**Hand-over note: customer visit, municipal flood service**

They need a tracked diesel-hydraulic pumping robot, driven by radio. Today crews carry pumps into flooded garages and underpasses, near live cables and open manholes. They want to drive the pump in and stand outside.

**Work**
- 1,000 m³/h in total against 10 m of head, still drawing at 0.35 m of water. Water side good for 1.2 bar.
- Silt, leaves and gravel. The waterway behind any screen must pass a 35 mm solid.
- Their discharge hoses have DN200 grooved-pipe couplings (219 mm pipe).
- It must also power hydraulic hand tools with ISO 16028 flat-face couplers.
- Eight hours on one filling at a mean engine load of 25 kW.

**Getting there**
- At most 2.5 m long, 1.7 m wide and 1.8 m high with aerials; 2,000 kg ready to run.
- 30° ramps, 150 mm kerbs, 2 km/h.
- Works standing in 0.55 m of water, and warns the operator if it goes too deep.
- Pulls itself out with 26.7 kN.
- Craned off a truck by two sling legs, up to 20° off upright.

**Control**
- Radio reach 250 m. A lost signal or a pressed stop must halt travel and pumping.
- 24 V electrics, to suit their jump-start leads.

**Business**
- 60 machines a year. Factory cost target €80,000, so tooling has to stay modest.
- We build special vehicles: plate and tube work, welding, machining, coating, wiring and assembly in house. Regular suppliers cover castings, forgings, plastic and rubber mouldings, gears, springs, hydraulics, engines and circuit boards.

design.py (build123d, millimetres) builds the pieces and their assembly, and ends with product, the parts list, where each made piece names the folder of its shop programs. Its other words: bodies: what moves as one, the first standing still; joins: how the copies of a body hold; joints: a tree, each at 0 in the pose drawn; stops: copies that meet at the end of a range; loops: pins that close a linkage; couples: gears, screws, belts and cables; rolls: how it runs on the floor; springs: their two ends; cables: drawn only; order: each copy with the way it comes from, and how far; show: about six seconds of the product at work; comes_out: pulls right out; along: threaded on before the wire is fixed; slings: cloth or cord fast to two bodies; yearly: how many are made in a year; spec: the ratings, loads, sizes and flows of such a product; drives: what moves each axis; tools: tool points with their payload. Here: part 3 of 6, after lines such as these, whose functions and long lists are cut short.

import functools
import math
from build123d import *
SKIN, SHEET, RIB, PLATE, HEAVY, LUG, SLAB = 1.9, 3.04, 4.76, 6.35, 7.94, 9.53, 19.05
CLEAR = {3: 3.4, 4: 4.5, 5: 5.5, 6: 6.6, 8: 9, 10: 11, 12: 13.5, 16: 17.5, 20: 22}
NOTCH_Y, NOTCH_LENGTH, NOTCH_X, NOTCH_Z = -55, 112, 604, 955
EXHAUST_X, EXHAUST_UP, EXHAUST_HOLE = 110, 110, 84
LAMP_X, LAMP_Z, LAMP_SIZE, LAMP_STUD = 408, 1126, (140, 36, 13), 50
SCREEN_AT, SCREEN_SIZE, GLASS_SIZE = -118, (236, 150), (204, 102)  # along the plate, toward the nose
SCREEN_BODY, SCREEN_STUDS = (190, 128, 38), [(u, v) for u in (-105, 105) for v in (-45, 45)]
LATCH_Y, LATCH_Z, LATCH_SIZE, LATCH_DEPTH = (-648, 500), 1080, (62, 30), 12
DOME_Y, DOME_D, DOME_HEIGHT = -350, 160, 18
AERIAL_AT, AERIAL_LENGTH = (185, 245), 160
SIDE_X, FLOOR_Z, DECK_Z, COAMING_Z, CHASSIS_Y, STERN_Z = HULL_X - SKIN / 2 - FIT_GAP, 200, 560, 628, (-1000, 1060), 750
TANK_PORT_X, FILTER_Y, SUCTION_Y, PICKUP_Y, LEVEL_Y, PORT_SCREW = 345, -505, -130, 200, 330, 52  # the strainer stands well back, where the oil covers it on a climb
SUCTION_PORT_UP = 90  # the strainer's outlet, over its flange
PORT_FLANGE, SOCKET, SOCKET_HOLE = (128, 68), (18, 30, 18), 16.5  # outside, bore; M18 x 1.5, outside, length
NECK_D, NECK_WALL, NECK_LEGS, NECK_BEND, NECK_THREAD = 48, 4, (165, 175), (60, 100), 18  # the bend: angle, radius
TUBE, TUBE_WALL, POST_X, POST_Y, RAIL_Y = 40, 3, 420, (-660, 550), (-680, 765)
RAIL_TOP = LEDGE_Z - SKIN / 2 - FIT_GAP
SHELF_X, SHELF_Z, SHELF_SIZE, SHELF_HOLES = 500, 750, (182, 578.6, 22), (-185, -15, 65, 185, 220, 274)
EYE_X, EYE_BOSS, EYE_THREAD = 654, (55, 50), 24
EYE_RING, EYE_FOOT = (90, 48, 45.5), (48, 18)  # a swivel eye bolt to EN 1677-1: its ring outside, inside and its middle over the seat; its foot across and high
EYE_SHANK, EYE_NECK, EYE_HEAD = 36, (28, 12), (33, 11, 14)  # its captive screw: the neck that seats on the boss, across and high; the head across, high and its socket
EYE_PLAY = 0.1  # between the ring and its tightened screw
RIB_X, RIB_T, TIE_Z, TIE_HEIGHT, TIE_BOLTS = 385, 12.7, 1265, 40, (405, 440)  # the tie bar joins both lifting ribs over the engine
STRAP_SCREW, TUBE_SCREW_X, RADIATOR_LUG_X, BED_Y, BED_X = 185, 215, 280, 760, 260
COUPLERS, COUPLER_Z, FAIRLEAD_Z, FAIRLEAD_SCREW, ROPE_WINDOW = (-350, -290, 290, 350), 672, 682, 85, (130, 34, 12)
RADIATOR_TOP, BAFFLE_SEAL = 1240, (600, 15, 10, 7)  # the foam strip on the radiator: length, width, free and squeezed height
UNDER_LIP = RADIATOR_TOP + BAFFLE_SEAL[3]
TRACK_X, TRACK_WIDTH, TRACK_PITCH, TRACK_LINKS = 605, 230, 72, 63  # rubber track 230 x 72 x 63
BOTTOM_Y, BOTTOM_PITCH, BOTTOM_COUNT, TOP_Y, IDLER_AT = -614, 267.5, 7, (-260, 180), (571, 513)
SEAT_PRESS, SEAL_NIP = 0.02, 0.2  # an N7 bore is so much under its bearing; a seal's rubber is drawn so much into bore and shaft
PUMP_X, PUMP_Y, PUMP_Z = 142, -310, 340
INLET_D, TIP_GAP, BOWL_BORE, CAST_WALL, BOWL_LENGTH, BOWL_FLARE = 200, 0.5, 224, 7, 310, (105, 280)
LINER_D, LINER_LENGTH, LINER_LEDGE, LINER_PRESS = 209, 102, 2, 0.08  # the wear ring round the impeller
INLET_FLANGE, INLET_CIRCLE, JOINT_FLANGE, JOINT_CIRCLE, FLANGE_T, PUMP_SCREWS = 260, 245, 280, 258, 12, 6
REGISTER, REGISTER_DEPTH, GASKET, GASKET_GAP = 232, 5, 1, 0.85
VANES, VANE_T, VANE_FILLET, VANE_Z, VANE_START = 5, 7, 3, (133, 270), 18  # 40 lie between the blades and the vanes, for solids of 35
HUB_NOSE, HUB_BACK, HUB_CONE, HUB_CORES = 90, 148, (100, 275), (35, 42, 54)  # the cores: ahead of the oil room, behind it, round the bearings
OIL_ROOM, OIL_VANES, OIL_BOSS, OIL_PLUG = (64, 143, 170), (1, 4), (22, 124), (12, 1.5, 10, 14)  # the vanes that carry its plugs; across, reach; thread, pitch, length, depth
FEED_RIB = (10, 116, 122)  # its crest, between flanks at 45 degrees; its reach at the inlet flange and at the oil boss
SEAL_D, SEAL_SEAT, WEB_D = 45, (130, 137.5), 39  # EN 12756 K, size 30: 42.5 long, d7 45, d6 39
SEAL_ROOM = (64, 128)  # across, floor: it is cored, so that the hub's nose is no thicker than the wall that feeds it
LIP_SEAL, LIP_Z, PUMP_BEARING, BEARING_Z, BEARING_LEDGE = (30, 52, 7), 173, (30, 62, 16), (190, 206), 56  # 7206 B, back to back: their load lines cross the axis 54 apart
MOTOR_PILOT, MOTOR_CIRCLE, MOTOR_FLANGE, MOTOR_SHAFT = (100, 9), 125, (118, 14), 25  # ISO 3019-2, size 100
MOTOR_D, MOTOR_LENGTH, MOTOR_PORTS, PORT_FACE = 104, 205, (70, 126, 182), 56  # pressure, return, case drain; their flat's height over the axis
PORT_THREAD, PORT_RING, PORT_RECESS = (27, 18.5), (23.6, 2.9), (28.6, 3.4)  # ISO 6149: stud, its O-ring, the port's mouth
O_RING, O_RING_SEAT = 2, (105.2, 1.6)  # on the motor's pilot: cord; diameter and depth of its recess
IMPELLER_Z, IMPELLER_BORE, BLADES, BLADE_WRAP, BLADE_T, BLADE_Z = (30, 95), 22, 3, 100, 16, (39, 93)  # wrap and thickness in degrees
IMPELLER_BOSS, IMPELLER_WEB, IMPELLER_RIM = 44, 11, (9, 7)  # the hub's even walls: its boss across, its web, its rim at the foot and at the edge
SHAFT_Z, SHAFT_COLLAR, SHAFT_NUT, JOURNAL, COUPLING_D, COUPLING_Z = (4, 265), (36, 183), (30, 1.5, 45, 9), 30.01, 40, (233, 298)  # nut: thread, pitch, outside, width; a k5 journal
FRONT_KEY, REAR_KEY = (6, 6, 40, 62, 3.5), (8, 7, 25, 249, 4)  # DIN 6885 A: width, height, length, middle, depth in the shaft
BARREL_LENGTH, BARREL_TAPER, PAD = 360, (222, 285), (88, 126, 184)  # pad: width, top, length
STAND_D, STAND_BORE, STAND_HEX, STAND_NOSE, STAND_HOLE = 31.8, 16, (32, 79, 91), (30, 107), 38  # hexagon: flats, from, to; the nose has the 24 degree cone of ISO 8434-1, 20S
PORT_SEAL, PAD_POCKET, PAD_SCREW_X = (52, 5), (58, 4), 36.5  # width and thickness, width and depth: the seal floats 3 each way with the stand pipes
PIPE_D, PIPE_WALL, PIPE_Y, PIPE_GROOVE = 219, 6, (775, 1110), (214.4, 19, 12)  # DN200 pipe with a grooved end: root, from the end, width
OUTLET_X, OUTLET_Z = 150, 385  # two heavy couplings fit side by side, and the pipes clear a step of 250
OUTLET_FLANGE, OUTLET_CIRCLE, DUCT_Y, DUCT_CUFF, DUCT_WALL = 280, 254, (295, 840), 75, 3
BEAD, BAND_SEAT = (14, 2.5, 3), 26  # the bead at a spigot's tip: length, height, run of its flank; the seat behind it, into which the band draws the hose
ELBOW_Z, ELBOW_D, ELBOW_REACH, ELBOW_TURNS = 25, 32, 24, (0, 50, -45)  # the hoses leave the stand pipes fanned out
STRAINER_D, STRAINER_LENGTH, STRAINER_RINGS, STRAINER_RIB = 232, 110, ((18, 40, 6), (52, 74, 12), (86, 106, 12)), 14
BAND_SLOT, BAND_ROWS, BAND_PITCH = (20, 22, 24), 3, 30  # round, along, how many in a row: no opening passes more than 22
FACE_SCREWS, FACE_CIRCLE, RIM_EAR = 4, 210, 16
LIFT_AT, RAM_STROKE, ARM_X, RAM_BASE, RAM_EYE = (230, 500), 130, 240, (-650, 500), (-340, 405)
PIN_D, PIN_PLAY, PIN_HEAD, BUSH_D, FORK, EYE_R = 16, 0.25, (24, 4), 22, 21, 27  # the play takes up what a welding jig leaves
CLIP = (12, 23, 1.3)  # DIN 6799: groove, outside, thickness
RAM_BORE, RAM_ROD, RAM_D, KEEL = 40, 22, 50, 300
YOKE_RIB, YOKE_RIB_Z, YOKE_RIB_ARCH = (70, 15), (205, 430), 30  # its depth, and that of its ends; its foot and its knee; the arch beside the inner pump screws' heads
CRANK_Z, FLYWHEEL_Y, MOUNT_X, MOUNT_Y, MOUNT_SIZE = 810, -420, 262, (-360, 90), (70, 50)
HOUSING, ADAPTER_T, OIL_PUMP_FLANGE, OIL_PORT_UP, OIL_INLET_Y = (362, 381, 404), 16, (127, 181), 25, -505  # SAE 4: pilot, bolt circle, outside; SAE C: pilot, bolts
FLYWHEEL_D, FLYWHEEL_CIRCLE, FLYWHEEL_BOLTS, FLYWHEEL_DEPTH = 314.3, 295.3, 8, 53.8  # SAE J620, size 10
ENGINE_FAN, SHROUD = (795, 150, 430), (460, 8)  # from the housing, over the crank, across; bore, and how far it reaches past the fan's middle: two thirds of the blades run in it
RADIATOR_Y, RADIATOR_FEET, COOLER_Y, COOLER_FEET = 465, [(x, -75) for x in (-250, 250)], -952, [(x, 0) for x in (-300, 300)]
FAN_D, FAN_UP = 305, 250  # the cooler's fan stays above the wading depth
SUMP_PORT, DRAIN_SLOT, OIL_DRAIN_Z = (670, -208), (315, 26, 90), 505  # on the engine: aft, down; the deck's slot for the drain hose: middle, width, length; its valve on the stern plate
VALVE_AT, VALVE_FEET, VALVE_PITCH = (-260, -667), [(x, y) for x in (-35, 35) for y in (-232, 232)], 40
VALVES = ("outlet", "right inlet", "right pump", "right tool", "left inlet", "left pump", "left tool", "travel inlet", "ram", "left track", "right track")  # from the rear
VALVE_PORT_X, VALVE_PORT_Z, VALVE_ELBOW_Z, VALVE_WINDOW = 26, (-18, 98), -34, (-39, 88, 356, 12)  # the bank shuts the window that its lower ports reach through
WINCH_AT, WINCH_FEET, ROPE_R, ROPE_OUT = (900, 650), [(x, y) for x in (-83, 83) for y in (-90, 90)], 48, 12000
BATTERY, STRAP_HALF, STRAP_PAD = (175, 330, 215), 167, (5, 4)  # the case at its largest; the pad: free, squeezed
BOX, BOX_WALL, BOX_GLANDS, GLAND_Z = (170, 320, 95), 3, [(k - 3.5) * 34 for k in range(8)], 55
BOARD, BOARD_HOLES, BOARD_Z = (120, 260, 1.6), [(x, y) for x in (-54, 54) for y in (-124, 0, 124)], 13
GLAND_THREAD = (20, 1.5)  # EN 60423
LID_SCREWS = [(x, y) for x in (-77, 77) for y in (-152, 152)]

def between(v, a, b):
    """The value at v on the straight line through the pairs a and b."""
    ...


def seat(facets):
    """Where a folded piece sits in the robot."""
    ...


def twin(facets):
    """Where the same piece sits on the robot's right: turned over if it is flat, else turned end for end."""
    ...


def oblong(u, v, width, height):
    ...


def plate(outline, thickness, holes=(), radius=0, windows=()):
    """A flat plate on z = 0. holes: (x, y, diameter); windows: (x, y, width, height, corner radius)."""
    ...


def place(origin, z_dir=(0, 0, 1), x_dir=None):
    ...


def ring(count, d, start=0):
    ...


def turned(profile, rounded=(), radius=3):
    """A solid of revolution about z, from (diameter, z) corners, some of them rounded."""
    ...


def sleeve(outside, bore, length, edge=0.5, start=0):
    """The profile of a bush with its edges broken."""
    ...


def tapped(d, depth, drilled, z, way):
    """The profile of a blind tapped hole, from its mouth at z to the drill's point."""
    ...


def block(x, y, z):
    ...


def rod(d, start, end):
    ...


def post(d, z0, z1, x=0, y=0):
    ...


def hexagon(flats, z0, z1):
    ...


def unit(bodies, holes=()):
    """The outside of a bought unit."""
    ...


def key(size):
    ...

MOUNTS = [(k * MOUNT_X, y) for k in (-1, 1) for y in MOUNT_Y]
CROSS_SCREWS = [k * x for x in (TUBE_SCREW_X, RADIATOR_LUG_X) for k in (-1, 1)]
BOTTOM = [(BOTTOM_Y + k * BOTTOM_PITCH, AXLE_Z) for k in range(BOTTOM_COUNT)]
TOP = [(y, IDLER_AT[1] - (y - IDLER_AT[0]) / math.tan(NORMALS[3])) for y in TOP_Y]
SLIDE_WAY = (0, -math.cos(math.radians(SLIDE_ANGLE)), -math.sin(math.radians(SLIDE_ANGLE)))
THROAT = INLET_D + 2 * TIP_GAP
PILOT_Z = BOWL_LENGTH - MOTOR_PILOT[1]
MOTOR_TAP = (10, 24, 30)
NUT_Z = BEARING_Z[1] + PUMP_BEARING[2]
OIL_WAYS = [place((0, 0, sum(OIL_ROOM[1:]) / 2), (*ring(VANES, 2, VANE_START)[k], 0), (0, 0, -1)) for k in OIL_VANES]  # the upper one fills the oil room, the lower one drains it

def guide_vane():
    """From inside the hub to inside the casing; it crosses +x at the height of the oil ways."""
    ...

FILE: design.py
def feed_rib():
    """It runs along the casing on +x and grows toward the oil boss, through which the hub's riser feeds the inlet flange as it freezes."""
    (crest, *reaches), root = FEED_RIB, (LINER_D + CAST_WALL) / 2
    with BuildPart() as piece:
        for z, reach in zip((FLANGE_T, sum(OIL_ROOM[1:]) / 2), reaches):
            with BuildSketch(Plane.XY.offset(z)):
                Polygon((root, root - reach - crest / 2), (reach, -crest / 2), (reach, crest / 2), (root, reach - root + crest / 2), align=None)
        loft(ruled=True)
    return piece.part


def bowl_blank(stock=0):
    """The bowl as cast: casing, guide vanes and the hub with its seal room and oil room, with stock on the faces that are turned."""
    end, throat, outside = BOWL_LENGTH + stock, LINER_D - 2 * LINER_LEDGE, (LINER_D + 2 * CAST_WALL, BOWL_BORE + 2 * CAST_WALL)
    rims = (INLET_FLANGE + 2 * stock, JOINT_FLANGE + 2 * stock)
    casing = [(throat, -stock), (rims[0], -stock), (rims[0], FLANGE_T), (outside[0], FLANGE_T), (outside[0], BOWL_FLARE[0]), (outside[1], BOWL_FLARE[1]),
              (outside[1], BOWL_LENGTH - FLANGE_T), (rims[1], BOWL_LENGTH - FLANGE_T), (rims[1], end), (BOWL_BORE, end), (BOWL_BORE, BOWL_FLARE[1]), (throat, BOWL_FLARE[0])]
    room = [(OIL_ROOM[0], z) for z in OIL_ROOM[:0:-1]]
    hub = [(SEAL_ROOM[0], HUB_CONE[0]), (HUB_NOSE, HUB_CONE[0]), (HUB_BACK, HUB_CONE[1]), (HUB_BACK, end), (HUB_CORES[2], end), (HUB_CORES[2], NUT_Z), (HUB_CORES[1], BEARING_Z[0]),
           (HUB_CORES[1], OIL_ROOM[2]), *room, (HUB_CORES[0], OIL_ROOM[1]), (HUB_CORES[0], SEAL_ROOM[1]), SEAL_ROOM]
    vane, rib = guide_vane(), feed_rib()
    with BuildPart() as piece:
        add([turned(casing, (casing[3], casing[6])), turned(hub, [*room, SEAL_ROOM])])
        with PolarLocations(0, VANES, VANE_START):
            add(vane)
        fillet([edge for edge in piece.edges(Select.NEW) if VANE_Z[0] - VANE_T < edge.center().Z < VANE_Z[1] + VANE_T and edge.geom_type == GeomType.BSPLINE], VANE_FILLET)
        add([at * post(OIL_BOSS[0], 40, OIL_BOSS[1]) for at in OIL_WAYS])
        add([Rot(0, 0, VANE_START + 360 * k / VANES) * rib for k in OIL_VANES])
    return piece.part


HUB_BORE = [(O_RING_SEAT[0], BOWL_LENGTH), (O_RING_SEAT[0], BOWL_LENGTH - O_RING_SEAT[1]), (MOTOR_PILOT[0], BOWL_LENGTH - O_RING_SEAT[1]), (MOTOR_PILOT[0], PILOT_Z),
            (PUMP_BEARING[1] + 2, PILOT_Z), (PUMP_BEARING[1] + 0.4, PILOT_Z - 0.8), (PUMP_BEARING[1] + 0.4, NUT_Z + 5), (PUMP_BEARING[1] - SEAT_PRESS, NUT_Z + 4), (PUMP_BEARING[1] - SEAT_PRESS, BEARING_Z[0]),
            (BEARING_LEDGE, BEARING_Z[0]), (BEARING_LEDGE, LIP_Z + LIP_SEAL[2] + 4), (LIP_SEAL[1], LIP_Z + LIP_SEAL[2]), (LIP_SEAL[1], LIP_Z), (LIP_SEAL[1] - 5, LIP_Z), (LIP_SEAL[1] - 5, OIL_ROOM[2] - 1)]
NOSE_BORE = [(SEAL_D + 1.5, SEAL_ROOM[1]), (SEAL_D, SEAL_SEAT[0]), (SEAL_D, SEAL_SEAT[1]), (WEB_D, SEAL_SEAT[1]), (WEB_D, OIL_ROOM[1] + 1)]
LINER_BORE = [(LINER_D + 2, 0), (LINER_D, 1), (LINER_D, LINER_LENGTH)]


def make_bowl():
    register = [(REGISTER, BOWL_LENGTH), (REGISTER, BOWL_LENGTH - REGISTER_DEPTH), (BOWL_BORE - 2, BOWL_LENGTH - REGISTER_DEPTH), (BOWL_BORE - 2, BOWL_LENGTH)]
    thread, pitch, _, depth = OIL_PLUG
    with BuildPart() as piece:
        add(bowl_blank())
        add([turned([(0, BOWL_LENGTH), *HUB_BORE, *NOSE_BORE[::-1], (0, SEAL_ROOM[1])]), turned(register), turned([*LINER_BORE, (INLET_D, LINER_LENGTH), (INLET_D, 0)])], mode=Mode.SUBTRACT)
        add([post(6, 0, FLANGE_T, *p) for p in ring(PUMP_SCREWS, INLET_CIRCLE, 30)], mode=Mode.SUBTRACT)
        add([post(8, BOWL_LENGTH - FLANGE_T, BOWL_LENGTH, *p) for p in ring(PUMP_SCREWS, JOINT_CIRCLE)], mode=Mode.SUBTRACT)
        add([at * way for at in OIL_WAYS for way in (post(thread - pitch, OIL_ROOM[0] / 2 - 2, OIL_BOSS[1]), post(thread, OIL_BOSS[1] - depth, OIL_BOSS[1]))], mode=Mode.SUBTRACT)
        with Locations(*ring(4, MOTOR_CIRCLE, 45)):
            add(turned([(0, BOWL_LENGTH), *tapped(*MOTOR_TAP, BOWL_LENGTH, -1)]), mode=Mode.SUBTRACT)
    return piece.part


def make_wear_ring():
    """It is pressed into the warmed bowl, and the strainer's ring keeps it there."""
    return turned(sleeve(LINER_D + LINER_PRESS, THROAT, LINER_LENGTH, 0.8))


def make_oil_plug():
    """DIN 906; its taper isn't drawn"""
    return unit([post(OIL_PLUG[0], -OIL_PLUG[2], 0)], [hexagon(6, -5, 0)])


STAND_Z = [z - GASKET_GAP for z in MOTOR_PORTS]  # along the barrel
STAND_PITCH = MOTOR_PORTS[1] - MOTOR_PORTS[0]
PAD_TOP = Plane((0, PAD[1], STAND_Z[1]), x_dir=(0, 0, 1), z_dir=(0, 1, 0))
STANDS = [(k * STAND_PITCH, 0) for k in (-1, 0, 1)]
PAD_SCREWS, PAD_TAP = [((k - 1.5) * STAND_PITCH, side * PAD_SCREW_X) for k in range(4) for side in (-1, 1)], (6, 12, 14)


BAND_AT = BEAD[0] + BEAD[2] + BAND_SEAT / 2  # from a spigot's tip to the middle of its band


def band_seat(d, middle, way=1):
    """The profile of the waist behind a spigot's bead, or of the hose of diameter d that lies in it."""
    _, height, flank = BEAD
    return [(d - 2 * height * deep, middle + way * k * (BAND_SEAT / 2 + flank * (1 - deep))) for k, deep in ((-1, 0), (-1, 1), (1, 1), (1, 0))]


def barrel_blank(stock=0):
    """The barrel round the motor, as cast; z = 0 is its flange's face."""
    outside, spigot, nose = BOWL_BORE + 2 * CAST_WALL, REGISTER - 0.1 + 2 * stock, -REGISTER_DEPTH - GASKET_GAP - stock
    rim, end = JOINT_FLANGE + 2 * stock, BARREL_LENGTH + stock
    ends = ([(spigot, nose)], [(PIPE_D, end)]) if stock else ([(spigot - 1, nose), (spigot, nose + 0.5)], [*band_seat(PIPE_D, end - BAND_AT), (PIPE_D, end - 6), (PIPE_D - 4, end)])
    with BuildPart() as piece:
        add(turned([(BOWL_BORE, nose), *ends[0], (spigot, -stock), (rim, -stock), (rim, FLANGE_T + stock), (outside, FLANGE_T + stock), (outside, BARREL_TAPER[0]), (PIPE_D, BARREL_TAPER[1]),
                    *ends[1], (PIPE_D - 2 * CAST_WALL, end), (PIPE_D - 2 * CAST_WALL, BARREL_TAPER[1]), (BOWL_BORE, BARREL_TAPER[0])]))
        with BuildSketch(PAD_TOP.offset(stock)):
            RectangleRounded(PAD[2], PAD[0], 8)
        extrude(amount=-20 - stock, taper=-2)
        add(post(BOWL_BORE, 0, BARREL_TAPER[0]), mode=Mode.SUBTRACT)
    return piece.part


def make_barrel():
    with BuildPart() as piece:
        add(barrel_blank())
        add([post(CLEAR[8], 0, FLANGE_T, *p) for p in ring(PUMP_SCREWS, JOINT_CIRCLE)], mode=Mode.SUBTRACT)
        with BuildSketch(PAD_TOP):
            SlotCenterToCenter(2 * STAND_PITCH, PAD_POCKET[0])
        extrude(amount=-PAD_POCKET[1], mode=Mode.SUBTRACT)
        add([PAD_TOP.location * post(STAND_HOLE, -25, 0, *p) for p in STANDS], mode=Mode.SUBTRACT)
        add([PAD_TOP.location * Pos(*p) * turned([(0, 0), *tapped(*PAD_TAP, 0, -1)]) for p in PAD_SCREWS], mode=Mode.SUBTRACT)
    return piece.part


def make_port_seal():
    """It grips the three stand pipes and closes the barrel round them, wherever the motor's ports put them."""
    with BuildPart() as piece:
        with BuildSketch():
            SlotCenterToCenter(2 * STAND_PITCH, PORT_SEAL[0])
            with Locations(*STANDS):
                Circle(STAND_D / 2 - 2 * SEAL_NIP, mode=Mode.SUBTRACT)
        extrude(amount=PORT_SEAL[1])
    return piece.part


def make_port_plate():
    """It squeezes the port seal, and puts no force on the stand pipes."""
    return plate(oblong(0, 0, PAD[2], PAD[0]), PLATE, [(*p, STAND_HOLE) for p in STANDS] + [(*p, CLEAR[6]) for p in PAD_SCREWS], 8)


def flange_ring(outside, bore, thickness, count, circle, d, start=0):
    with BuildPart() as piece:
        with BuildSketch():
            Circle(outside / 2)
            Circle(bore / 2, mode=Mode.SUBTRACT)
            with PolarLocations(circle / 2, count, start):
                Circle(d / 2, mode=Mode.SUBTRACT)
        extrude(amount=thickness)
    return piece.part


def make_gasket():
    return flange_ring(JOINT_FLANGE - 2, REGISTER + 1, GASKET, PUMP_SCREWS, JOINT_CIRCLE, CLEAR[8])


def sector(inner, outer, start, end, z=0):
    at = lambda r, a: (r * math.cos(math.radians(a)), r * math.sin(math.radians(a)), z)
    arcs = [Edge.make_three_point_arc(*[at(r, a) for a in (start, (start + end) / 2, end)]) for r in (inner, outer)]
    return Face(Wire(arcs + [Edge.make_line(at(inner, a), at(outer, a)) for a in (start, end)]))


def twisted(face):
    """A face on z = 0, screwed up through the height of the blades."""
    return Pos(0, 0, BLADE_Z[0]) * Solid.extrude_linear_with_rotation(face, (0, 0, 0), (0, 0, BLADE_Z[1] - BLADE_Z[0]), BLADE_WRAP)


def wedge(start, end):
    """The room of the blades between two bearings."""
    return Solid.extrude(sector(HUB_NOSE / 4, INLET_D, start, end, BLADE_Z[0] - 1), (0, 0, BLADE_Z[1] - BLADE_Z[0] + 2))


def impeller_blank(stock=0):
    """Three helical blades on a hub that is cored from the back, with stock on their tips."""
    (front, back), (foot, edge) = IMPELLER_Z, (HUB_NOSE - 2 * wall for wall in IMPELLER_RIM)
    cone = [(IMPELLER_BOSS, front), (HUB_NOSE, BLADE_Z[0] - 1)]
    pocket = [(d, between(d, *cone) + IMPELLER_WEB) for d in (foot, IMPELLER_BOSS)]
    blade = twisted(sector(HUB_NOSE / 2 - 3, INLET_D / 2 + stock, -BLADE_T / 2, BLADE_T / 2)) & wedge(-BLADE_T / 4, BLADE_WRAP + BLADE_T / 4)
    with BuildPart() as piece:
        add(turned([(0, front), *cone, (HUB_NOSE, back), (edge, back), *pocket, (IMPELLER_BOSS, back), (0, back)], pocket))
        with PolarLocations(0, BLADES):
            add(blade)
    return piece.part


def keyway_top(bore, size):
    return bore / 2 - size[4] + size[1] + 0.3


def keyway(bore, size, z0, z1):
    """A DIN 6885 keyway in a hub, on +x."""
    return block((0, keyway_top(bore, size)), (-size[0] / 2, size[0] / 2), (z0, z1))


def make_impeller():
    with BuildPart() as piece:
        add(impeller_blank())
        add([post(IMPELLER_BORE, *IMPELLER_Z), keyway(IMPELLER_BORE, FRONT_KEY, *IMPELLER_Z)], mode=Mode.SUBTRACT)
    return piece.part


SHAFT_SEAT = IMPELLER_BORE - 0.02
SHAFT_FRONT = [(13, SHAFT_Z[0]), (16, SHAFT_Z[0] + 1.5), (16, IMPELLER_Z[0] - 2), (13, IMPELLER_Z[0] - 2), (13, IMPELLER_Z[0] + 2), (SHAFT_SEAT - 1, IMPELLER_Z[0] + 2), (SHAFT_SEAT, IMPELLER_Z[0] + 2.5),
               (SHAFT_SEAT, IMPELLER_Z[1]), (LIP_SEAL[0] - 0.6, IMPELLER_Z[1]), (LIP_SEAL[0], IMPELLER_Z[1] + 1), (LIP_SEAL[0], SHAFT_COLLAR[1]), SHAFT_COLLAR]
SHAFT_REAR = [(MOTOR_SHAFT - 2, SHAFT_Z[1]), (MOTOR_SHAFT, SHAFT_Z[1] - 1), (MOTOR_SHAFT, COUPLING_Z[0]), (SHAFT_NUT[0] - 2, COUPLING_Z[0]), (SHAFT_NUT[0], COUPLING_Z[0] - 1), (SHAFT_NUT[0], NUT_Z + 1),
              (SHAFT_NUT[0] - 2.4, NUT_Z + 1), (SHAFT_NUT[0] - 2.4, NUT_Z - 2), (JOURNAL, NUT_Z - 2), (JOURNAL, BEARING_Z[0]), (SHAFT_COLLAR[0], BEARING_Z[0])]
KEY_SEATS = [Plane((d / 2 - size[4], 0, size[3]), x_dir=(0, 0, 1), z_dir=(1, 0, 0)).location for d, size in ((IMPELLER_BORE, FRONT_KEY), (MOTOR_SHAFT, REAR_KEY))]


def make_pump_shaft():
    with BuildPart() as piece:
        add(turned([(0, SHAFT_Z[0]), *SHAFT_FRONT, *SHAFT_REAR[::-1], (0, SHAFT_Z[1])]))
        add([at * key(size) for at, size in zip(KEY_SEATS, (FRONT_KEY, REAR_KEY))], mode=Mode.SUBTRACT)
    return piece.part


def make_coupling():
    length = COUPLING_Z[1] - COUPLING_Z[0]
    with BuildPart() as piece:
        add(turned(sleeve(COUPLING_D, MOTOR_SHAFT + 0.03, length)))
        add(keyway(MOTOR_SHAFT, REAR_KEY, 0, length), mode=Mode.SUBTRACT)
    return piece.part


def make_shaft_nut():
    d, _, outside, width = SHAFT_NUT
    return unit([turned([(d, 0), (outside - 7, 0), (outside, 2), (outside, width), (d, width)])], [Rot(0, 0, 90 * k) * block((outside / 2 - 2, outside), (-2.5, 2.5), (0, width)) for k in range(4)])


def make_bearing_spacer():
    """Faced to suit at assembly, so that the motor's pilot clamps both outer rings."""
    return turned(sleeve(PUMP_BEARING[1] - 0.2, BEARING_LEDGE - 1, PILOT_Z - NUT_Z))


def make_seal_seat():
    """Seat and head grip by a rubber cup and bellows, 0.4 tight; each is drawn as one solid, 0.04 tight"""
    return unit([post(SEAL_D + 0.04, *SEAL_SEAT)], [post(LIP_SEAL[0] + 2, *SEAL_SEAT)])


def make_seal_head():
    bore, outside = LIP_SEAL[0] - 0.04, SEAL_D - 1
    coils = [(d, IMPELLER_Z[1] + 5 + k * 4 + dz) for k in range(5) for d, dz in ((outside, 0), (outside - 5, 2))]
    return turned([(bore, IMPELLER_Z[1]), (outside, IMPELLER_Z[1]), *coils, (outside, SEAL_SEAT[0] - 10), (outside, SEAL_SEAT[0] - 3), (WEB_D, SEAL_SEAT[0]), (bore, SEAL_SEAT[0])])


def make_motor_case():
    """A 35 cm3 piston motor with its three ports on one flat; z = 0 is its flange's face."""
    (across, thick), (d, length) = MOTOR_FLANGE, PORT_THREAD
    flange = block((-across / 2, across / 2), (-across / 2, across / 2), (0, thick)) & post(HUB_BACK, 0, thick)
    body = turned([(0, 0), (MOTOR_D, 0), (MOTOR_D, MOTOR_LENGTH), (MOTOR_D - 30, MOTOR_LENGTH + 18), (0, MOTOR_LENGTH + 18)])
    ports = [rod(size, (0, PORT_FACE - depth, z), (0, PORT_FACE, z)) for z in MOTOR_PORTS for size, depth in ((d, length + 3), PORT_RECESS)]
    return unit([post(MOTOR_PILOT[0] - 0.05, -MOTOR_PILOT[1], 0), flange, body, block((-21, 21), (0, PORT_FACE), (MOTOR_PORTS[0] - 22, MOTOR_LENGTH))],
                [post(MOTOR_SHAFT + 0.1, -MOTOR_PILOT[1], 10), post(56.4, 10, 60), *[post(CLEAR[10], 0, thick, *p) for p in ring(4, MOTOR_CIRCLE, 45)], *ports])


def make_motor_shaft():
    tip = SHAFT_Z[1] + 2 - BOWL_LENGTH
    return unit([post(MOTOR_SHAFT, tip, 20), post(56, 10.2, 59.8), post(32, COUPLING_Z[1] - BOWL_LENGTH + 0.1, -MOTOR_PILOT[1] - 0.2), block((0, MOTOR_SHAFT / 2 + 3), (-3.98, 3.98), (tip + 2, COUPLING_Z[1] - BOWL_LENGTH - 1))])


STUD_RELIEF, NOSE_RELIEF = (PORT_THREAD[0] - 3, -4, 0), (STAND_NOSE[0] - 3, STAND_HEX[2], STAND_HEX[2] + 4)  # root, from, to
STAND_CONE = [(22.9, STAND_NOSE[1]), (20, STAND_NOSE[1] - 6.8), (20, STAND_NOSE[1] - 10.5)]


def make_stand_pipe():
    """It seats on the motor alone, at z = 0, where its O-ring seals the port; it passes the barrel with room all round."""
    (stud, length), (nose, top), (flats, low, high) = PORT_THREAD, STAND_NOSE, STAND_HEX
    with BuildPart() as piece:
        add(hexagon(flats, low, high))
        add(turned([(0, -length), (stud - 3, -length), (stud, 1.5 - length), (stud, STUD_RELIEF[1]), STUD_RELIEF[:2], (STUD_RELIEF[0], 0), (STAND_D, 0), (STAND_D, low), (0, low)]))
        add(turned([(0, high), (NOSE_RELIEF[0], high), (NOSE_RELIEF[0], NOSE_RELIEF[2]), (nose, NOSE_RELIEF[2]), (nose, top - 1.5), (nose - 3, top), (0, top)]))
        add([post(STAND_BORE, -length, top), turned([(0, top), *STAND_CONE, (0, STAND_CONE[-1][1])])], mode=Mode.SUBTRACT)
    return piece.part


ELBOW_THREAD = STAND_NOSE[1] - NOSE_RELIEF[2] - 1


def make_elbow():
    """A swivel elbow; z = 0 bears on the stand pipe's nose."""
    return unit([hexagon(36, -ELBOW_THREAD, 8), post(ELBOW_D, 8, ELBOW_Z + ELBOW_D / 2), rod(STAND_NOSE[0], (0, 0, ELBOW_Z), (ELBOW_REACH, 0, ELBOW_Z))],
                [post(STAND_NOSE[0], -ELBOW_THREAD, 0), post(STAND_BORE, 0, ELBOW_Z + 9), rod(STAND_BORE - 0.2, (0, 0, ELBOW_Z), (ELBOW_REACH, 0, ELBOW_Z))])


def make_strainer_face():
    """It is screwed to the rim, and comes off for cleaning."""
    with BuildPart() as piece:
        with BuildSketch():
            Circle(STRAINER_D / 2)
            for inner, outer, count in STRAINER_RINGS:
                window = sector(inner, outer, 0, 360 / count) - [Rot(0, 0, a) * Rectangle(300, STRAINER_RIB, mode=Mode.PRIVATE) for a in (0, 360 / count)]
                with PolarLocations(0, count):
                    add(window.face().fillet_2d(2, window.vertices()), mode=Mode.SUBTRACT)
            with PolarLocations(FACE_CIRCLE / 2, FACE_SCREWS):
                Circle(CLEAR[6] / 2, mode=Mode.SUBTRACT)
        extrude(amount=SHEET)
    return piece.part


def make_strainer_rim():
    """Welded to the front of the band; its ears take the face's screws."""
    with BuildPart() as piece:
        with BuildSketch():
            Circle(STRAINER_D / 2)
            Circle(STRAINER_RINGS[-1][1], mode=Mode.SUBTRACT)
            with PolarLocations(FACE_CIRCLE / 2, FACE_SCREWS):
                Circle(RIM_EAR / 2)
                Circle(6 / 2, mode=Mode.SUBTRACT)
        extrude(amount=PLATE)
    return piece.part


BAND_LENGTH, BAND_SEAM = STRAINER_LENGTH - 2 * SHEET - PLATE, 0.15  # the seam's gap, in degrees
SLOT_ROWS = [BAND_LENGTH / 2 + (row - (BAND_ROWS - 1) / 2) * BAND_PITCH for row in range(BAND_ROWS)]


def make_strainer_band():
    width, length, count = BAND_SLOT
    turn = math.degrees(width / (STRAINER_D - SHEET))
    with BuildPart() as piece:
        extrude(sector(STRAINER_D / 2 - SHEET, STRAINER_D / 2, BAND_SEAM / 2, 360 - BAND_SEAM / 2), amount=BAND_LENGTH, dir=(0, 0, 1))
        extrude([sector(100, 130, a - turn, a + turn, z - length / 2) for z in SLOT_ROWS for a in (360 * (k + 0.5) / count for k in range(count))], amount=length, dir=(0, 0, 1), mode=Mode.SUBTRACT)
    return piece.part


def make_strainer_ring():
    return flange_ring(INLET_FLANGE + 4, THROAT + 2, SHEET, PUMP_SCREWS, INLET_CIRCLE, CLEAR[6], 30)


PIPE_LENGTH = PIPE_Y[1] - PIPE_Y[0]


def make_outlet_pipe():
    root, land, width = PIPE_GROOVE
    bore, groove = PIPE_D - 2 * PIPE_WALL, PIPE_LENGTH - land
    return turned([(bore, 0), (PIPE_D - 4, 0), (PIPE_D, 6), *band_seat(PIPE_D, BAND_AT), (PIPE_D, groove - width), (root, groove - width),
                   (root, groove), (PIPE_D, groove), (PIPE_D, PIPE_LENGTH - 1), (PIPE_D - 2, PIPE_LENGTH), (bore, PIPE_LENGTH)])


def make_outlet_flange():
    return flange_ring(OUTLET_FLANGE, PIPE_D + 0.3, PLATE, 4, OUTLET_CIRCLE, CLEAR[8], 45)


DUCT_LENGTH, DUCT_D = DUCT_Y[1] - DUCT_Y[0], PIPE_D + 2 * DUCT_WALL
DUCT_STEP = (OUTLET_X - PUMP_X, OUTLET_Z - PUMP_Z)
BANDS_Y = (PUMP_Y + BOWL_LENGTH + GASKET_GAP + BARREL_LENGTH - BAND_AT, PIPE_Y[0] + BAND_AT)


def make_duct_cuff():
    """The end of the hose that moves with the barrel."""
    outside, inside = ([(d, 0), *band_seat(d, BANDS_Y[0] - DUCT_Y[0]), (d, DUCT_CUFF)] for d in (DUCT_D, PIPE_D))
    return turned(outside + inside[::-1])


def make_duct():
    """A folding fabric hose with a plain end on the outlet pipe; between its ends it rises along x."""
    steps, rise = 20, math.hypot(*DUCT_STEP)
    rings = [(16 * (k % 2), rise * math.sin(math.pi / 2 * k / steps) ** 2, DUCT_CUFF + (DUCT_LENGTH - 2 * DUCT_CUFF) * k / steps) for k in range(steps + 1)]
    rings += [(fold, rise, z) for fold, z in band_seat(0, BANDS_Y[1] - DUCT_Y[0])] + [(0, rise, DUCT_LENGTH)]
    with BuildPart() as piece:
        for d, mode in ((DUCT_D, Mode.ADD), (PIPE_D, Mode.SUBTRACT)):
            loft([Face(Wire.make_circle((d + fold) / 2, Plane((x, 0, z)))) for fold, x, z in rings], ruled=True, mode=mode)
    return piece.part


def make_duct_clamp():
    """Its T-bolt stands upright beside the hose, and is tightened from below."""
    d = DUCT_D - 2 * BEAD[1]
    return unit([post(d + 3, -12, 12), rod(14, (-28, d / 2 + 7, 0), (28, d / 2 + 7, 0))], [post(d, -12, 12)])


# ================================================================ pump lift
BARREL_AT = BOWL_LENGTH + GASKET_GAP
YOKE_Y = PUMP_Y + BARREL_AT + FLANGE_T
YOKE_TOP = 490
RAM_LENGTH = math.dist(RAM_BASE, RAM_EYE)
ram_arms = [math.dist(LIFT_AT, at) for at in (RAM_BASE, RAM_EYE)]
lift_angles = [math.acos((ram_arms[0] ** 2 + ram_arms[1] ** 2 - length ** 2) / (2 * ram_arms[0] * ram_arms[1])) for length in (RAM_LENGTH, RAM_LENGTH + RAM_STROKE)]
LIFT_RANGE = math.degrees(lift_angles[1] - lift_angles[0])  # 18 degrees
PIN_GRIP = FORK + 2 * LUG + 0.4
YOKE_HOLES = [(k * PUMP_X + x, z) for k in (-1, 1) for x, z in ring(PUMP_SCREWS, JOINT_CIRCLE)]


def make_yoke():
    """The plate that both pumps are bolted to; its origin lies between their axes."""
    with BuildPart() as piece:
        with BuildSketch():
            Polygon(*oblong(0, (YOKE_TOP - PUMP_Z) / 2 - 10, 2 * ARM_X + 44, YOKE_TOP - PUMP_Z + 20), align=None)
            Polygon(*oblong(0, -JOINT_FLANGE / 4, 2 * PUMP_X, JOINT_FLANGE / 2), align=None)
            with Locations((-PUMP_X, 0), (PUMP_X, 0)):
                Circle(JOINT_FLANGE / 2)
                Circle(BOWL_BORE / 2 + CAST_WALL + 1.5, mode=Mode.SUBTRACT)
                with Locations((0, PAD[1] - 17)):
                    RectangleRounded(PAD[0] + 6, 40, 4, mode=Mode.SUBTRACT)
            with Locations(*YOKE_HOLES):
                Circle(CLEAR[8] / 2, mode=Mode.SUBTRACT)
        extrude(amount=SLAB)
    return piece.part


def make_yoke_rib():
    """It stands behind the yoke between the barrels, and takes the ram arm's moment down to both rings."""
    (depth, end), (foot, knee), top = YOKE_RIB, (z - PUMP_Z for z in YOKE_RIB_Z), YOKE_TOP - PUMP_Z
    return plate([(0, foot), (end, foot), (depth, 0), (depth, knee), (end, top), (0, top)], LUG, [(0, 0, YOKE_RIB_ARCH)])


def cradle_arm(eye, root_y, root_z):
    """An arm from the yoke to a bushed eye, which is its origin."""
    with BuildPart() as piece:
        with BuildSketch():
            Circle(EYE_R)
            Polygon((0, -EYE_R), (0, EYE_R), (root_y - eye[0], YOKE_TOP - eye[1]), (root_y - eye[0], root_z - eye[1]), align=None)
            Circle(BUSH_D / 2, mode=Mode.SUBTRACT)
        extrude(amount=SLAB, dir=(0, 0, 1))
    return piece.part


def make_hinge_arm():
    return cradle_arm(LIFT_AT, YOKE_Y + SLAB, 432)


def make_ram_arm():
    return cradle_arm(RAM_EYE, YOKE_Y, 410)


def make_bush():
    return turned(sleeve(BUSH_D + 0.04, PIN_D, SLAB))


def make_pin():
    d, groove = PIN_D - PIN_PLAY, PIN_GRIP + CLIP[2] + 0.05
    return turned([(0, PIN_HEAD[1]), (PIN_HEAD[0] - 1, PIN_HEAD[1]), (PIN_HEAD[0], PIN_HEAD[1] - 0.5), (PIN_HEAD[0], 0), (d, 0), (d, -PIN_GRIP), (CLIP[0], -PIN_GRIP), (CLIP[0], -groove), (d, -groove),
                   (d, -groove - 3), (d - 2, -groove - 4), (0, -groove - 4)])


def make_ram_barrel():
    """The lift cylinder along z from its base pin, with the load-holding valve on its side."""
    gland = 40 + 28 + RAM_STROKE
    return unit([rod(40, (-SLAB / 2, 0, 0), (SLAB / 2, 0, 0)), block((-SLAB / 2, SLAB / 2), (-14, 14), (0, 36)), post(RAM_D, 36, gland + 32), block((-55, -20), (-18, 18), (70, 140))],
                [rod(PIN_D, (-20, 0, 0), (20, 0, 0)), post(RAM_BORE, 40, gland), post(RAM_ROD + 0.1, gland, gland + 32)])


def make_ram_rod():
    half = FORK / 2 + LUG
    return unit([post(RAM_BORE - 0.1, 40, 68), post(RAM_ROD, 68, RAM_LENGTH - 50), block((-half, half), (-17, 17), (RAM_LENGTH - 52, RAM_LENGTH)), rod(34, (-half, 0, RAM_LENGTH), (half, 0, RAM_LENGTH))],
                [block((-FORK / 2, FORK / 2), (-20, 20), (RAM_LENGTH - 36, RAM_LENGTH + 20)), rod(PIN_D, (-30, 0, RAM_LENGTH), (30, 0, RAM_LENGTH))])


# ================================================================ power pack; each unit's origin is on the face that it is bolted by
FOOT = 8
ENGINE_TAPS = [(x, 0, z) for x, z in ring(12, HOUSING[1], 15)] + [(x, FLYWHEEL_DEPTH, z) for x, z in ring(FLYWHEEL_BOLTS, FLYWHEEL_CIRCLE)]


def feet(points, size=36, bolt=8):
    return [post(size, 0, FOOT, *p) for p in points], [post(CLEAR[bolt], 0, FOOT, *p) for p in points]


def make_engine():
    """A four-cylinder turbodiesel. The origin is on the crank axis at the flywheel housing's face; y runs toward the fan."""
    along = lambda d, y0, y1, x=0, z=0: rod(d, (x, y0, z), (x, y1, z))
    low = DECK_Z + MOUNT_SIZE[1] - CRANK_Z
    core = [along(HOUSING[2], 0, 120), block((-130, 130), (120, 700), (-90, 240)), block((-105, 105), (150, 660), (-220, -90)), block((-118, 118), (130, 690), (240, 355)), block((-85, 85), (150, 670), (355, 420)),
            post(44, 420, 440, 0, 600), block((-110, 110), (700, 730), (-70, 300)), along(22, 660, SUMP_PORT[0], 0, SUMP_PORT[1])]
    left = [along(90, 170, 640, 155, 300), rod(64, (155, 260, 300), (155, 260, 400)), along(130, 580, 725, 185, 140), block((130, 225), (230, 440), (20, 130)), post(84, 100, 235, 165, 170), post(92, -70, 50, 168, 420)]
    right = [along(70, 170, 640, -145, 290), along(150, 330, 400, -215, 290), along(80, 280, 440, -215, 290), along(135, 230, 290, -215, 290), along(112, 120, 350, -175, 10), along(52, 150, 280, -190, 85)]
    front = [along(160, 730, 765), along(110, 730, 765, 0, ENGINE_FAN[1]), along(70, 725, 765, 185, 140), along(130, 765, ENGINE_FAN[0] + 25, 0, ENGINE_FAN[1])]
    fan = [Pos(0, *ENGINE_FAN[:2]) * Rot(0, 360 * k / 7, 0) * Rot(0, 0, 28) * block((-45, 45), (-2, 2), (40, ENGINE_FAN[2] / 2)) for k in range(7)]
    legs = [piece for x, y in MOUNTS for piece in (block(sorted((x * 0.35, x * 1.12)), (y - FLYWHEEL_Y - 35, y - FLYWHEEL_Y + 35), (low, low + 12)),
                                                   block(sorted((x * 0.35, x * 0.72)), (y - FLYWHEEL_Y - 35, y - FLYWHEEL_Y + 35), (low, -80)))]
    holes = [along(HOUSING[0], 0, FLYWHEEL_DEPTH), *[along(10, y, y + 24, x, z) for x, y, z in ENGINE_TAPS],
             *[post(CLEAR[12], low, low + 12, x, y - FLYWHEEL_Y) for x, y in MOUNTS]]
    return unit(core + left + right + front + fan + legs, holes)


def make_mount():
    d, height = MOUNT_SIZE
    return unit([turned([(0, 0), (d, 0), (d, 4), (d - 12, height / 2), (d, height - 4), (d, height), (0, height)])], [post(12, 0, 20), post(12, height - 20, height)])


def make_flex_coupling():
    return unit([post(FLYWHEEL_D, 0, 10), post(110, 10, 46)], [post(32, 4, 46), *[post(CLEAR[10], 0, 10, *p) for p in ring(FLYWHEEL_BOLTS, FLYWHEEL_CIRCLE)]])


def make_pump_adapter():
    return unit([post(HOUSING[2], 0, ADAPTER_T), post(HOUSING[0] - 0.1, -5, 0)],
                [post(OIL_PUMP_FLANGE[0], -5, ADAPTER_T), *[post(CLEAR[10], 0, ADAPTER_T, *p) for p in ring(12, HOUSING[1], 15)], *[post(16, -5, ADAPTER_T, *p) for p in ring(2, OIL_PUMP_FLANGE[1])]])


def make_oil_pump():
    sections = [block((-62, 62), (-76, 76), span) for span in ((18, 135), (138, 255), (258, 340))]
    return unit([post(31.9, -58, 0), post(OIL_PUMP_FLANGE[0] - 0.05, -10, 0), block((-90, 90), (-18, 18), (0, 18)), post(140, 0, 18), post(110, 18, 340), *sections,
                 *[post(42, 0, 18, *p) for p in ring(2, OIL_PUMP_FLANGE[1])]], [post(CLEAR[16], 0, 18, *p) for p in ring(2, OIL_PUMP_FLANGE[1])])

def make_radiator():
    """Its shroud's ring stands round the engine's fan; foam strips close the gap to the air baffles."""
    (pads, holes), top = feet(RADIATOR_FEET), RADIATOR_TOP - DECK_Z
    axis, mouth = CRANK_Z + ENGINE_FAN[1] - DECK_Z, FLYWHEEL_Y + ENGINE_FAN[0] - SHROUD[1] - RADIATOR_Y
    core = [block((-300, 300), (-25, 45), (90, 620)), block((-310, 310), (-35, 50), (30, 90)), block((-310, 310), (-35, 50), (620, top)), post(46, top, top + 20, 0, 0),
            block((-280, 280), (-52, -25), (150, 636)), rod(SHROUD[0] + 4, (0, mouth, axis), (0, -36, axis))]
    legs = [b for x, y in RADIATOR_FEET for b in (block((x - 18, x + 18), (y, 50), (0, FOOT)), block((x - 18, x + 18), (-35, 50), (0, 30)))]
    up, back = RAIL_TOP - DECK_Z, POST_Y[1] - RADIATOR_Y
    lugs = [block((x - 16, x + 16), (40, back + 13), (up, up + 4)) for x in CROSS_SCREWS[2:]]
    strips = [block(sorted((k * 298, k * 310)), (20, back + TUBE / 2 - 0.5), z) for k in (-1, 1) for z in ((30, up - TUBE - 2), (up + 2, UNDER_LIP - DECK_Z - 0.5))]
    holes += [post(CLEAR[6], up, up + 4, x, back) for x in CROSS_SCREWS[2:]]
    return unit(core + legs + pads + lugs + strips, holes + [rod(SHROUD[0], (0, mouth, axis), (0, -36, axis))] + [block((-280, 280), (41, 45), (z, z + 8)) for z in range(110, 610, 25)])


def make_baffle_seal():
    return plate(oblong(0, 0, *BAFFLE_SEAL[:2]), BAFFLE_SEAL[2])


def make_oil_cooler():
    pads, holes = feet(COOLER_FEET)
    return unit([block((-230, 230), (-32, 32), (20, 410)), *[block((x - 22, x + 22), (-38, 38), (0, 420)) for x in (-245, 245)], block((-300, 300), (-18, 18), (0, FOOT)),
                 rod(FAN_D, (0, 32, FAN_UP), (0, 78, FAN_UP)), rod(110, (0, 78, FAN_UP), (0, 120, FAN_UP)), *pads], holes + [block((-215, 215), (-32, -28), (z, z + 8)) for z in range(36, 400, 20)])


VALVE_Y = {name: ((len(VALVES) - 1) / 2 - k) * VALVE_PITCH for k, name in enumerate(VALVES)}


def make_valve_bank():
    """Eleven sections on tie rods. Each gear pump has an inlet section with its own relief valve and gallery, and all return through one outlet.
    A spool section has a coil at each end; the water pumps' ports carry swivel elbows."""
    half = len(VALVES) * VALVE_PITCH / 2
    bodies = [block((-50, 50), (-half - 24, half + 24), (0, FOOT)), block((-46, 46), (-half, half), (0, 82))]
    for name, y in VALVE_Y.items():
        bodies.append(block((-50, 50), (y - 19.5, y + 19.5), (0, 90)))
        if name == "outlet":
            bodies.append(post(38, 0, VALVE_PORT_Z[1], -VALVE_PORT_X, y))
        elif name.endswith("inlet"):
            bodies += [post(32, 0, VALVE_PORT_Z[1], 0, y), rod(26, (-95, y, 45), (0, y, 45))]
        else:
            span = (0, VALVE_PORT_Z[1]) if name.endswith("tool") else (VALVE_ELBOW_Z - ELBOW_D / 2 if name.endswith("pump") else VALVE_PORT_Z[0], 0)
            bodies += [rod(36, (-118, y, 45), (118, y, 45)), *[post(ELBOW_D, *span, k * VALVE_PORT_X, y) for k in (-1, 1)]]
    return unit(bodies, feet(VALVE_FEET)[1])


def tank_unit(head, height, dip):
    pads, holes = feet([(0, k * PORT_SCREW) for k in (-1, 1)], 24)
    return unit([block((-12, 12), (-PORT_SCREW, PORT_SCREW), (0, FOOT)), post(80, 0, FOOT), post(head, 0, height), post(66, -dip, 0), *pads], holes)


def make_return_filter():
    return tank_unit(76, 90, 230)


def make_suction_strainer():
    """Its outlet points forward, low enough for the left battery to come out over it."""
    return tank_unit(78, SUCTION_PORT_UP + 48, 345)


def plug(height, probe=0):
    """A fitting with a bonded seal, for a weld socket."""
    return unit([hexagon(24, 0, 8), post(20, 0, height), post(SOCKET[0], 0.5 - SOCKET[2], 0)] + ([post(10, -probe, 0)] if probe else []))


def make_filler_cap():
    return unit([post(66, 0, 30)], [post(NECK_D, 0, NECK_THREAD)] + [post(8, 0, 30, *p) for p in ring(10, 70)])


def can(d, length, y, z):
    """A canister across the robot, on a bracket that is screwed to a cross tube."""
    return unit([rod(d, (-length / 2, y, z), (length / 2, y, z)), block((-TUBE_SCREW_X - 14, TUBE_SCREW_X + 14), (-18, 18), (0, 4)), *[block((x - 12, x + 12), (-18, max(y, 18)), (0, z)) for x in (-130, 130)]],
                [post(CLEAR[6], 0, 4, k * TUBE_SCREW_X) for k in (-1, 1)])


def make_air_cleaner():
    return can(190, 380, 0, 112)


def make_silencer():
    pipe = lambda d, start: rod(d, (EXHAUST_X, start, EXHAUST_UP), (EXHAUST_X, 374, EXHAUST_UP))
    return unit([can(180, 380, 85, EXHAUST_UP), pipe(60, 85)], [pipe(56, 200)])


def make_winch_frame():
    up = WINCH_AT[1] - DECK_Z
    across = lambda d, x0, x1: rod(d, (x0, 0, up), (x1, 0, up))
    return unit([block((-102, 102), (-108, 108), (0, FOOT)), *[block(x, (-62, 62), (0, up + 62)) for x in ((-102, -76), (76, 102))], across(104, -255, -102), across(122, 102, 205), across(30, -76, 76)],
                feet(WINCH_FEET, bolt=10)[1])


def make_winch_drum():
    turns = [(2 * ROPE_R - 4 * (k % 2 == 0), -68 + k * 4) for k in range(35)]
    return turned([(30.2, -75.5), (140, -75.5), (140, -68), *turns, (140, 68), (140, 75.5), (30.2, 75.5)])


def make_fairlead():
    return unit([plate(oblong(0, 0, 205, 60), 16, [(k * FAIRLEAD_SCREW, 0, CLEAR[8]) for k in (-1, 1)], 20, [(0, 0, 120, 24, 11)])])


def make_winch_hook():
    """A shackle mount; the rope draws its nose into the fairlead."""
    return unit([plate(oblong(0, 0, 136, 46), 22, radius=14, windows=[(36, 0, 26, 26, 12)]), Pos(0, 0, -10) * plate(oblong(0, 0, 119.6, 23.6), 10, radius=10.8)])


def make_coupler():
    """A flat-face tool coupler with a bulkhead thread."""
    return unit([post(27, -32, 0), hexagon(36, 0, 10), post(30, 10, 42)], [post(14, -32, 30)])


def make_oil_drain():
    """A bulkhead valve with its cap, at the end of the sump's drain hose."""
    return unit([post(22, -28, 0), hexagon(27, 0, 8), post(22, 8, 20), hexagon(24, 20, 34)], [post(10, -28, 14)])


# ================================================================ electrics
def make_battery():
    with BuildPart() as piece:
        Box(*BATTERY, align=(Align.CENTER, Align.CENTER, Align.MIN))
        chamfer(piece.edges(), 4)
        add([post(18, BATTERY[2], BATTERY[2] + 24, -55, y) for y in (-130, 130)])
    return piece.part


def make_battery_pad():
    return plate(oblong(0, 0, 40, BATTERY[1] - 30), STRAP_PAD[0])


def footed(width, span, height):
    """A sealed module with a lug at each end; span: between its two screws."""
    return unit([block((-width / 2, width / 2), (9 - span / 2, span / 2 - 9), (0, height)), block((-12, 12), (-span / 2 - 8, span / 2 + 8), (0, 4))], [post(CLEAR[6], 0, 4, 0, k * span / 2) for k in (-1, 1)])


def make_control_box():
    (width, length, height), wall = BOX, BOX_WALL
    with BuildPart() as piece:
        add([block((-width / 2, width / 2), (-length / 2, length / 2), (0, height)), block((-20, 20), (-STRAP_SCREW - 12, STRAP_SCREW + 12), (0, 4))])
        add(block((wall - width / 2, width / 2 - wall), (wall - length / 2, length / 2 - wall), (wall, height)), mode=Mode.SUBTRACT)
        add([post(13, wall, height, *p) for p in LID_SCREWS] + [post(7, wall, BOARD_Z, *p) for p in BOARD_HOLES])
        add([post(4, height - 14, height, *p) for p in LID_SCREWS] + [post(3, BOARD_Z - 9, BOARD_Z, *p) for p in BOARD_HOLES] + [post(CLEAR[6], 0, 4, 0, k * STRAP_SCREW) for k in (-1, 1)]
            + [rod(GLAND_THREAD[0], (width / 2 - wall - 1, y, GLAND_Z), (width / 2, y, GLAND_Z)) for y in BOX_GLANDS], mode=Mode.SUBTRACT)
    return piece.part


def make_control_lid():
    return plate(oblong(0, 0, *BOX[:2]), 4, [(*p, CLEAR[4]) for p in LID_SCREWS])


def make_gland():
    return unit([post(GLAND_THREAD[0], -8, 0), hexagon(24, 0, 6), post(22, 6, 22)], [post(11, -8, 22)])


def make_driver_board():
    return plate(oblong(0, 0, *BOARD[:2]), BOARD[2], [(*p, 3.2) for p in BOARD_HOLES])


def make_lamp():
    width, height, depth = LAMP_SIZE
    return unit([plate(oblong(0, 0, width, height), depth, radius=5), *[post(5, -12, 0, k * LAMP_STUD) for k in (-1, 1)]], [Pos(0, 0, depth - 4) * lens_blank()])


def lens_blank():
    return plate(oblong(0, 0, LAMP_SIZE[0] - 7, LAMP_SIZE[1] - 7), 4, radius=3)


def make_lens():
    """A clear rim round a field of upright flutes."""
    return unit([lens_blank()], [rod(4, (4 * k, -10, 5.4), (4 * k, 10, 5.4)) for k in range(-13, 14)])


def make_screen():
    width, height, depth = SCREEN_BODY
    return unit([plate(oblong(0, 0, *SCREEN_SIZE), 6, radius=4), block((-width / 2, width / 2), (-height / 2, height / 2), (-depth, 0)), *[post(4, -11, 0, *p) for p in SCREEN_STUDS]], [Pos(0, 0, 4) * plate(oblong(0, 0, GLASS_SIZE[0] + 3, GLASS_SIZE[1] + 3), 2)])


def make_glass():
    return plate(oblong(0, 0, *GLASS_SIZE), 2)


def make_stop_button():
    return turned([(0, -45), (20, -45), (20, -16), (22, -16), (22, 0), (30, 0), (30, 12), (20, 12), (20, 22), (40, 24), (40, 34), (30, 39), (0, 40)])


def make_knob():
    return unit([turned([(0, -45), (20, -45), (20, -16), (22, -16), (22, 0), (32, 0), (32, 9), (26, 14), (0, 14)]), block((-4, 4), (-15, 15), (9, 28))])


def make_latch():
    width, height = LATCH_SIZE
    return unit([block((-width / 2, width / 2), (-height / 2, height / 2), (0, 2)), block((4 - width / 2, width / 2 - 4), (4 - height / 2, height / 2 - 4), (-LATCH_DEPTH, 0))],
                [block((6 - width / 2, width / 2 - 6), (6 - height / 2, height / 2 - 6), (3 - LATCH_DEPTH, 2)), post(CLEAR[6], -LATCH_DEPTH, 0)])


def make_aerial():
    return turned([(0, -16), (12, -16), (12, 0), (22, 0), (22, 10), (8, 22), (4, 24), (3, AERIAL_LENGTH), (0, AERIAL_LENGTH)])


def make_aerial_cap():
    """It closes the seat of a second aerial."""
    return turned([(0, -16), (12, -16), (12, 0), (22, 0), (22, 12), (18, 16), (0, 16)])


def make_dome():
    with BuildPart() as piece:
        with BuildSketch(Plane.XZ):
            with BuildLine():
                Polyline((0, DOME_HEIGHT), (0, -16), (8, -16), (8, 0), (DOME_D / 2, 0), (DOME_D / 2, 3))
                TangentArc((0, DOME_HEIGHT), (DOME_D / 2, 3), tangent=(1, 0))
            make_face()
        revolve(axis=Axis.Z)
    return piece.part


def make_lifting_eye():
    """The forged ring of a swivel eye bolt. It turns under the head of its screw, into the pull of the sling."""
    outside, inside, middle = EYE_RING
    with BuildPart() as piece:
        add(post(EYE_FOOT[0], 0, EYE_FOOT[1]))
        with Locations(Plane.XZ.shift_origin((0, 0, middle))):
            Torus((outside + inside) / 4, (outside - inside) / 4)
        add([post(EYE_NECK[0] + 2 * EYE_PLAY, 0, middle), post(EYE_HEAD[0] + 2 * EYE_PLAY, EYE_NECK[1] - EYE_PLAY, middle)], mode=Mode.SUBTRACT)
    return piece.part


def make_eye_screw():
    """The ring's own key locks the two while the ring runs it in; the key isn't drawn"""
    (neck, under), (head, high, flats) = EYE_NECK, EYE_HEAD
    top = under + high
    return unit([post(EYE_THREAD, -EYE_SHANK, 0), post(neck, 0, under), post(head, under, top)], [hexagon(flats, under, top)])


# ================================================================ where every copy sits; the robot's right (-x) comes first
SIDES, UP, DOWN, FRONT, REAR = (-1, 1), (0, 0, 1), (0, 0, -1), (0, -1, 0), (0, 1, 0)
OVER = Rot(180, 0, 0)


def pair(facets):
    """The places of a folded piece that serves both sides."""
    return [twin(facets), seat(facets)]


def lengthwise(x, y=0, z=0):
    """A plate drawn in (y, z), with its right face at x."""
    return place((x, y, z), (1, 0, 0), (0, 1, 0))


def crosswise(y, x=0, z=0):
    """A plate drawn in (x, z), with its rear face at y."""
    return place((x, y, z), FRONT, (1, 0, 0))


def in_track(side, offset, at, way=1, turn=0):
    """So far outboard of a track's middle, with z pointing outboard (way = 1) or inboard."""
    return place((side * (TRACK_X + offset), *at), (side * way, 0, 0), (0, math.cos(turn), math.sin(turn)))


def track_plates(offset, thickness):
    return [lengthwise(side * (TRACK_X + offset) - thickness / 2) for side in SIDES]


def on_slide(side, down, way=1):
    """On the axis of a jack screw, so far down from the idler, with z pointing down the slide (way = 1) or up."""
    return place(Vector(side * TRACK_X, *IDLER_AT) + Vector(SLIDE_WAY) * down, Vector(SLIDE_WAY) * way, (1, 0, 0))


def across_slide(side, down, offset=0):
    """A piece that stands across a fork, with its x pointing down the slide."""
    return place(on_slide(side, down).position + Vector(offset, 0, 0), (1, 0, 0), SLIDE_WAY)


def on_shelf(side, end, y=0, z=0):
    return Pos(side * SHELF_X, (POST_Y[end] + (TUBE / 2 if end == 0 else -TUBE / 2) + NOTCH_Y + (RIB_T / 2 if end else -RIB_T / 2)) / 2 + y, SHELF_Z + SHEET / 2 + z)


def on_stern(x, z, out=0):
    return place((x, CHASSIS_Y[1] + PLATE + out, z), REAR)


def in_pumps(*places):
    return [pump * at for pump in PUMPS for at in places]


WHEELS = BOTTOM + TOP + [IDLER_AT]
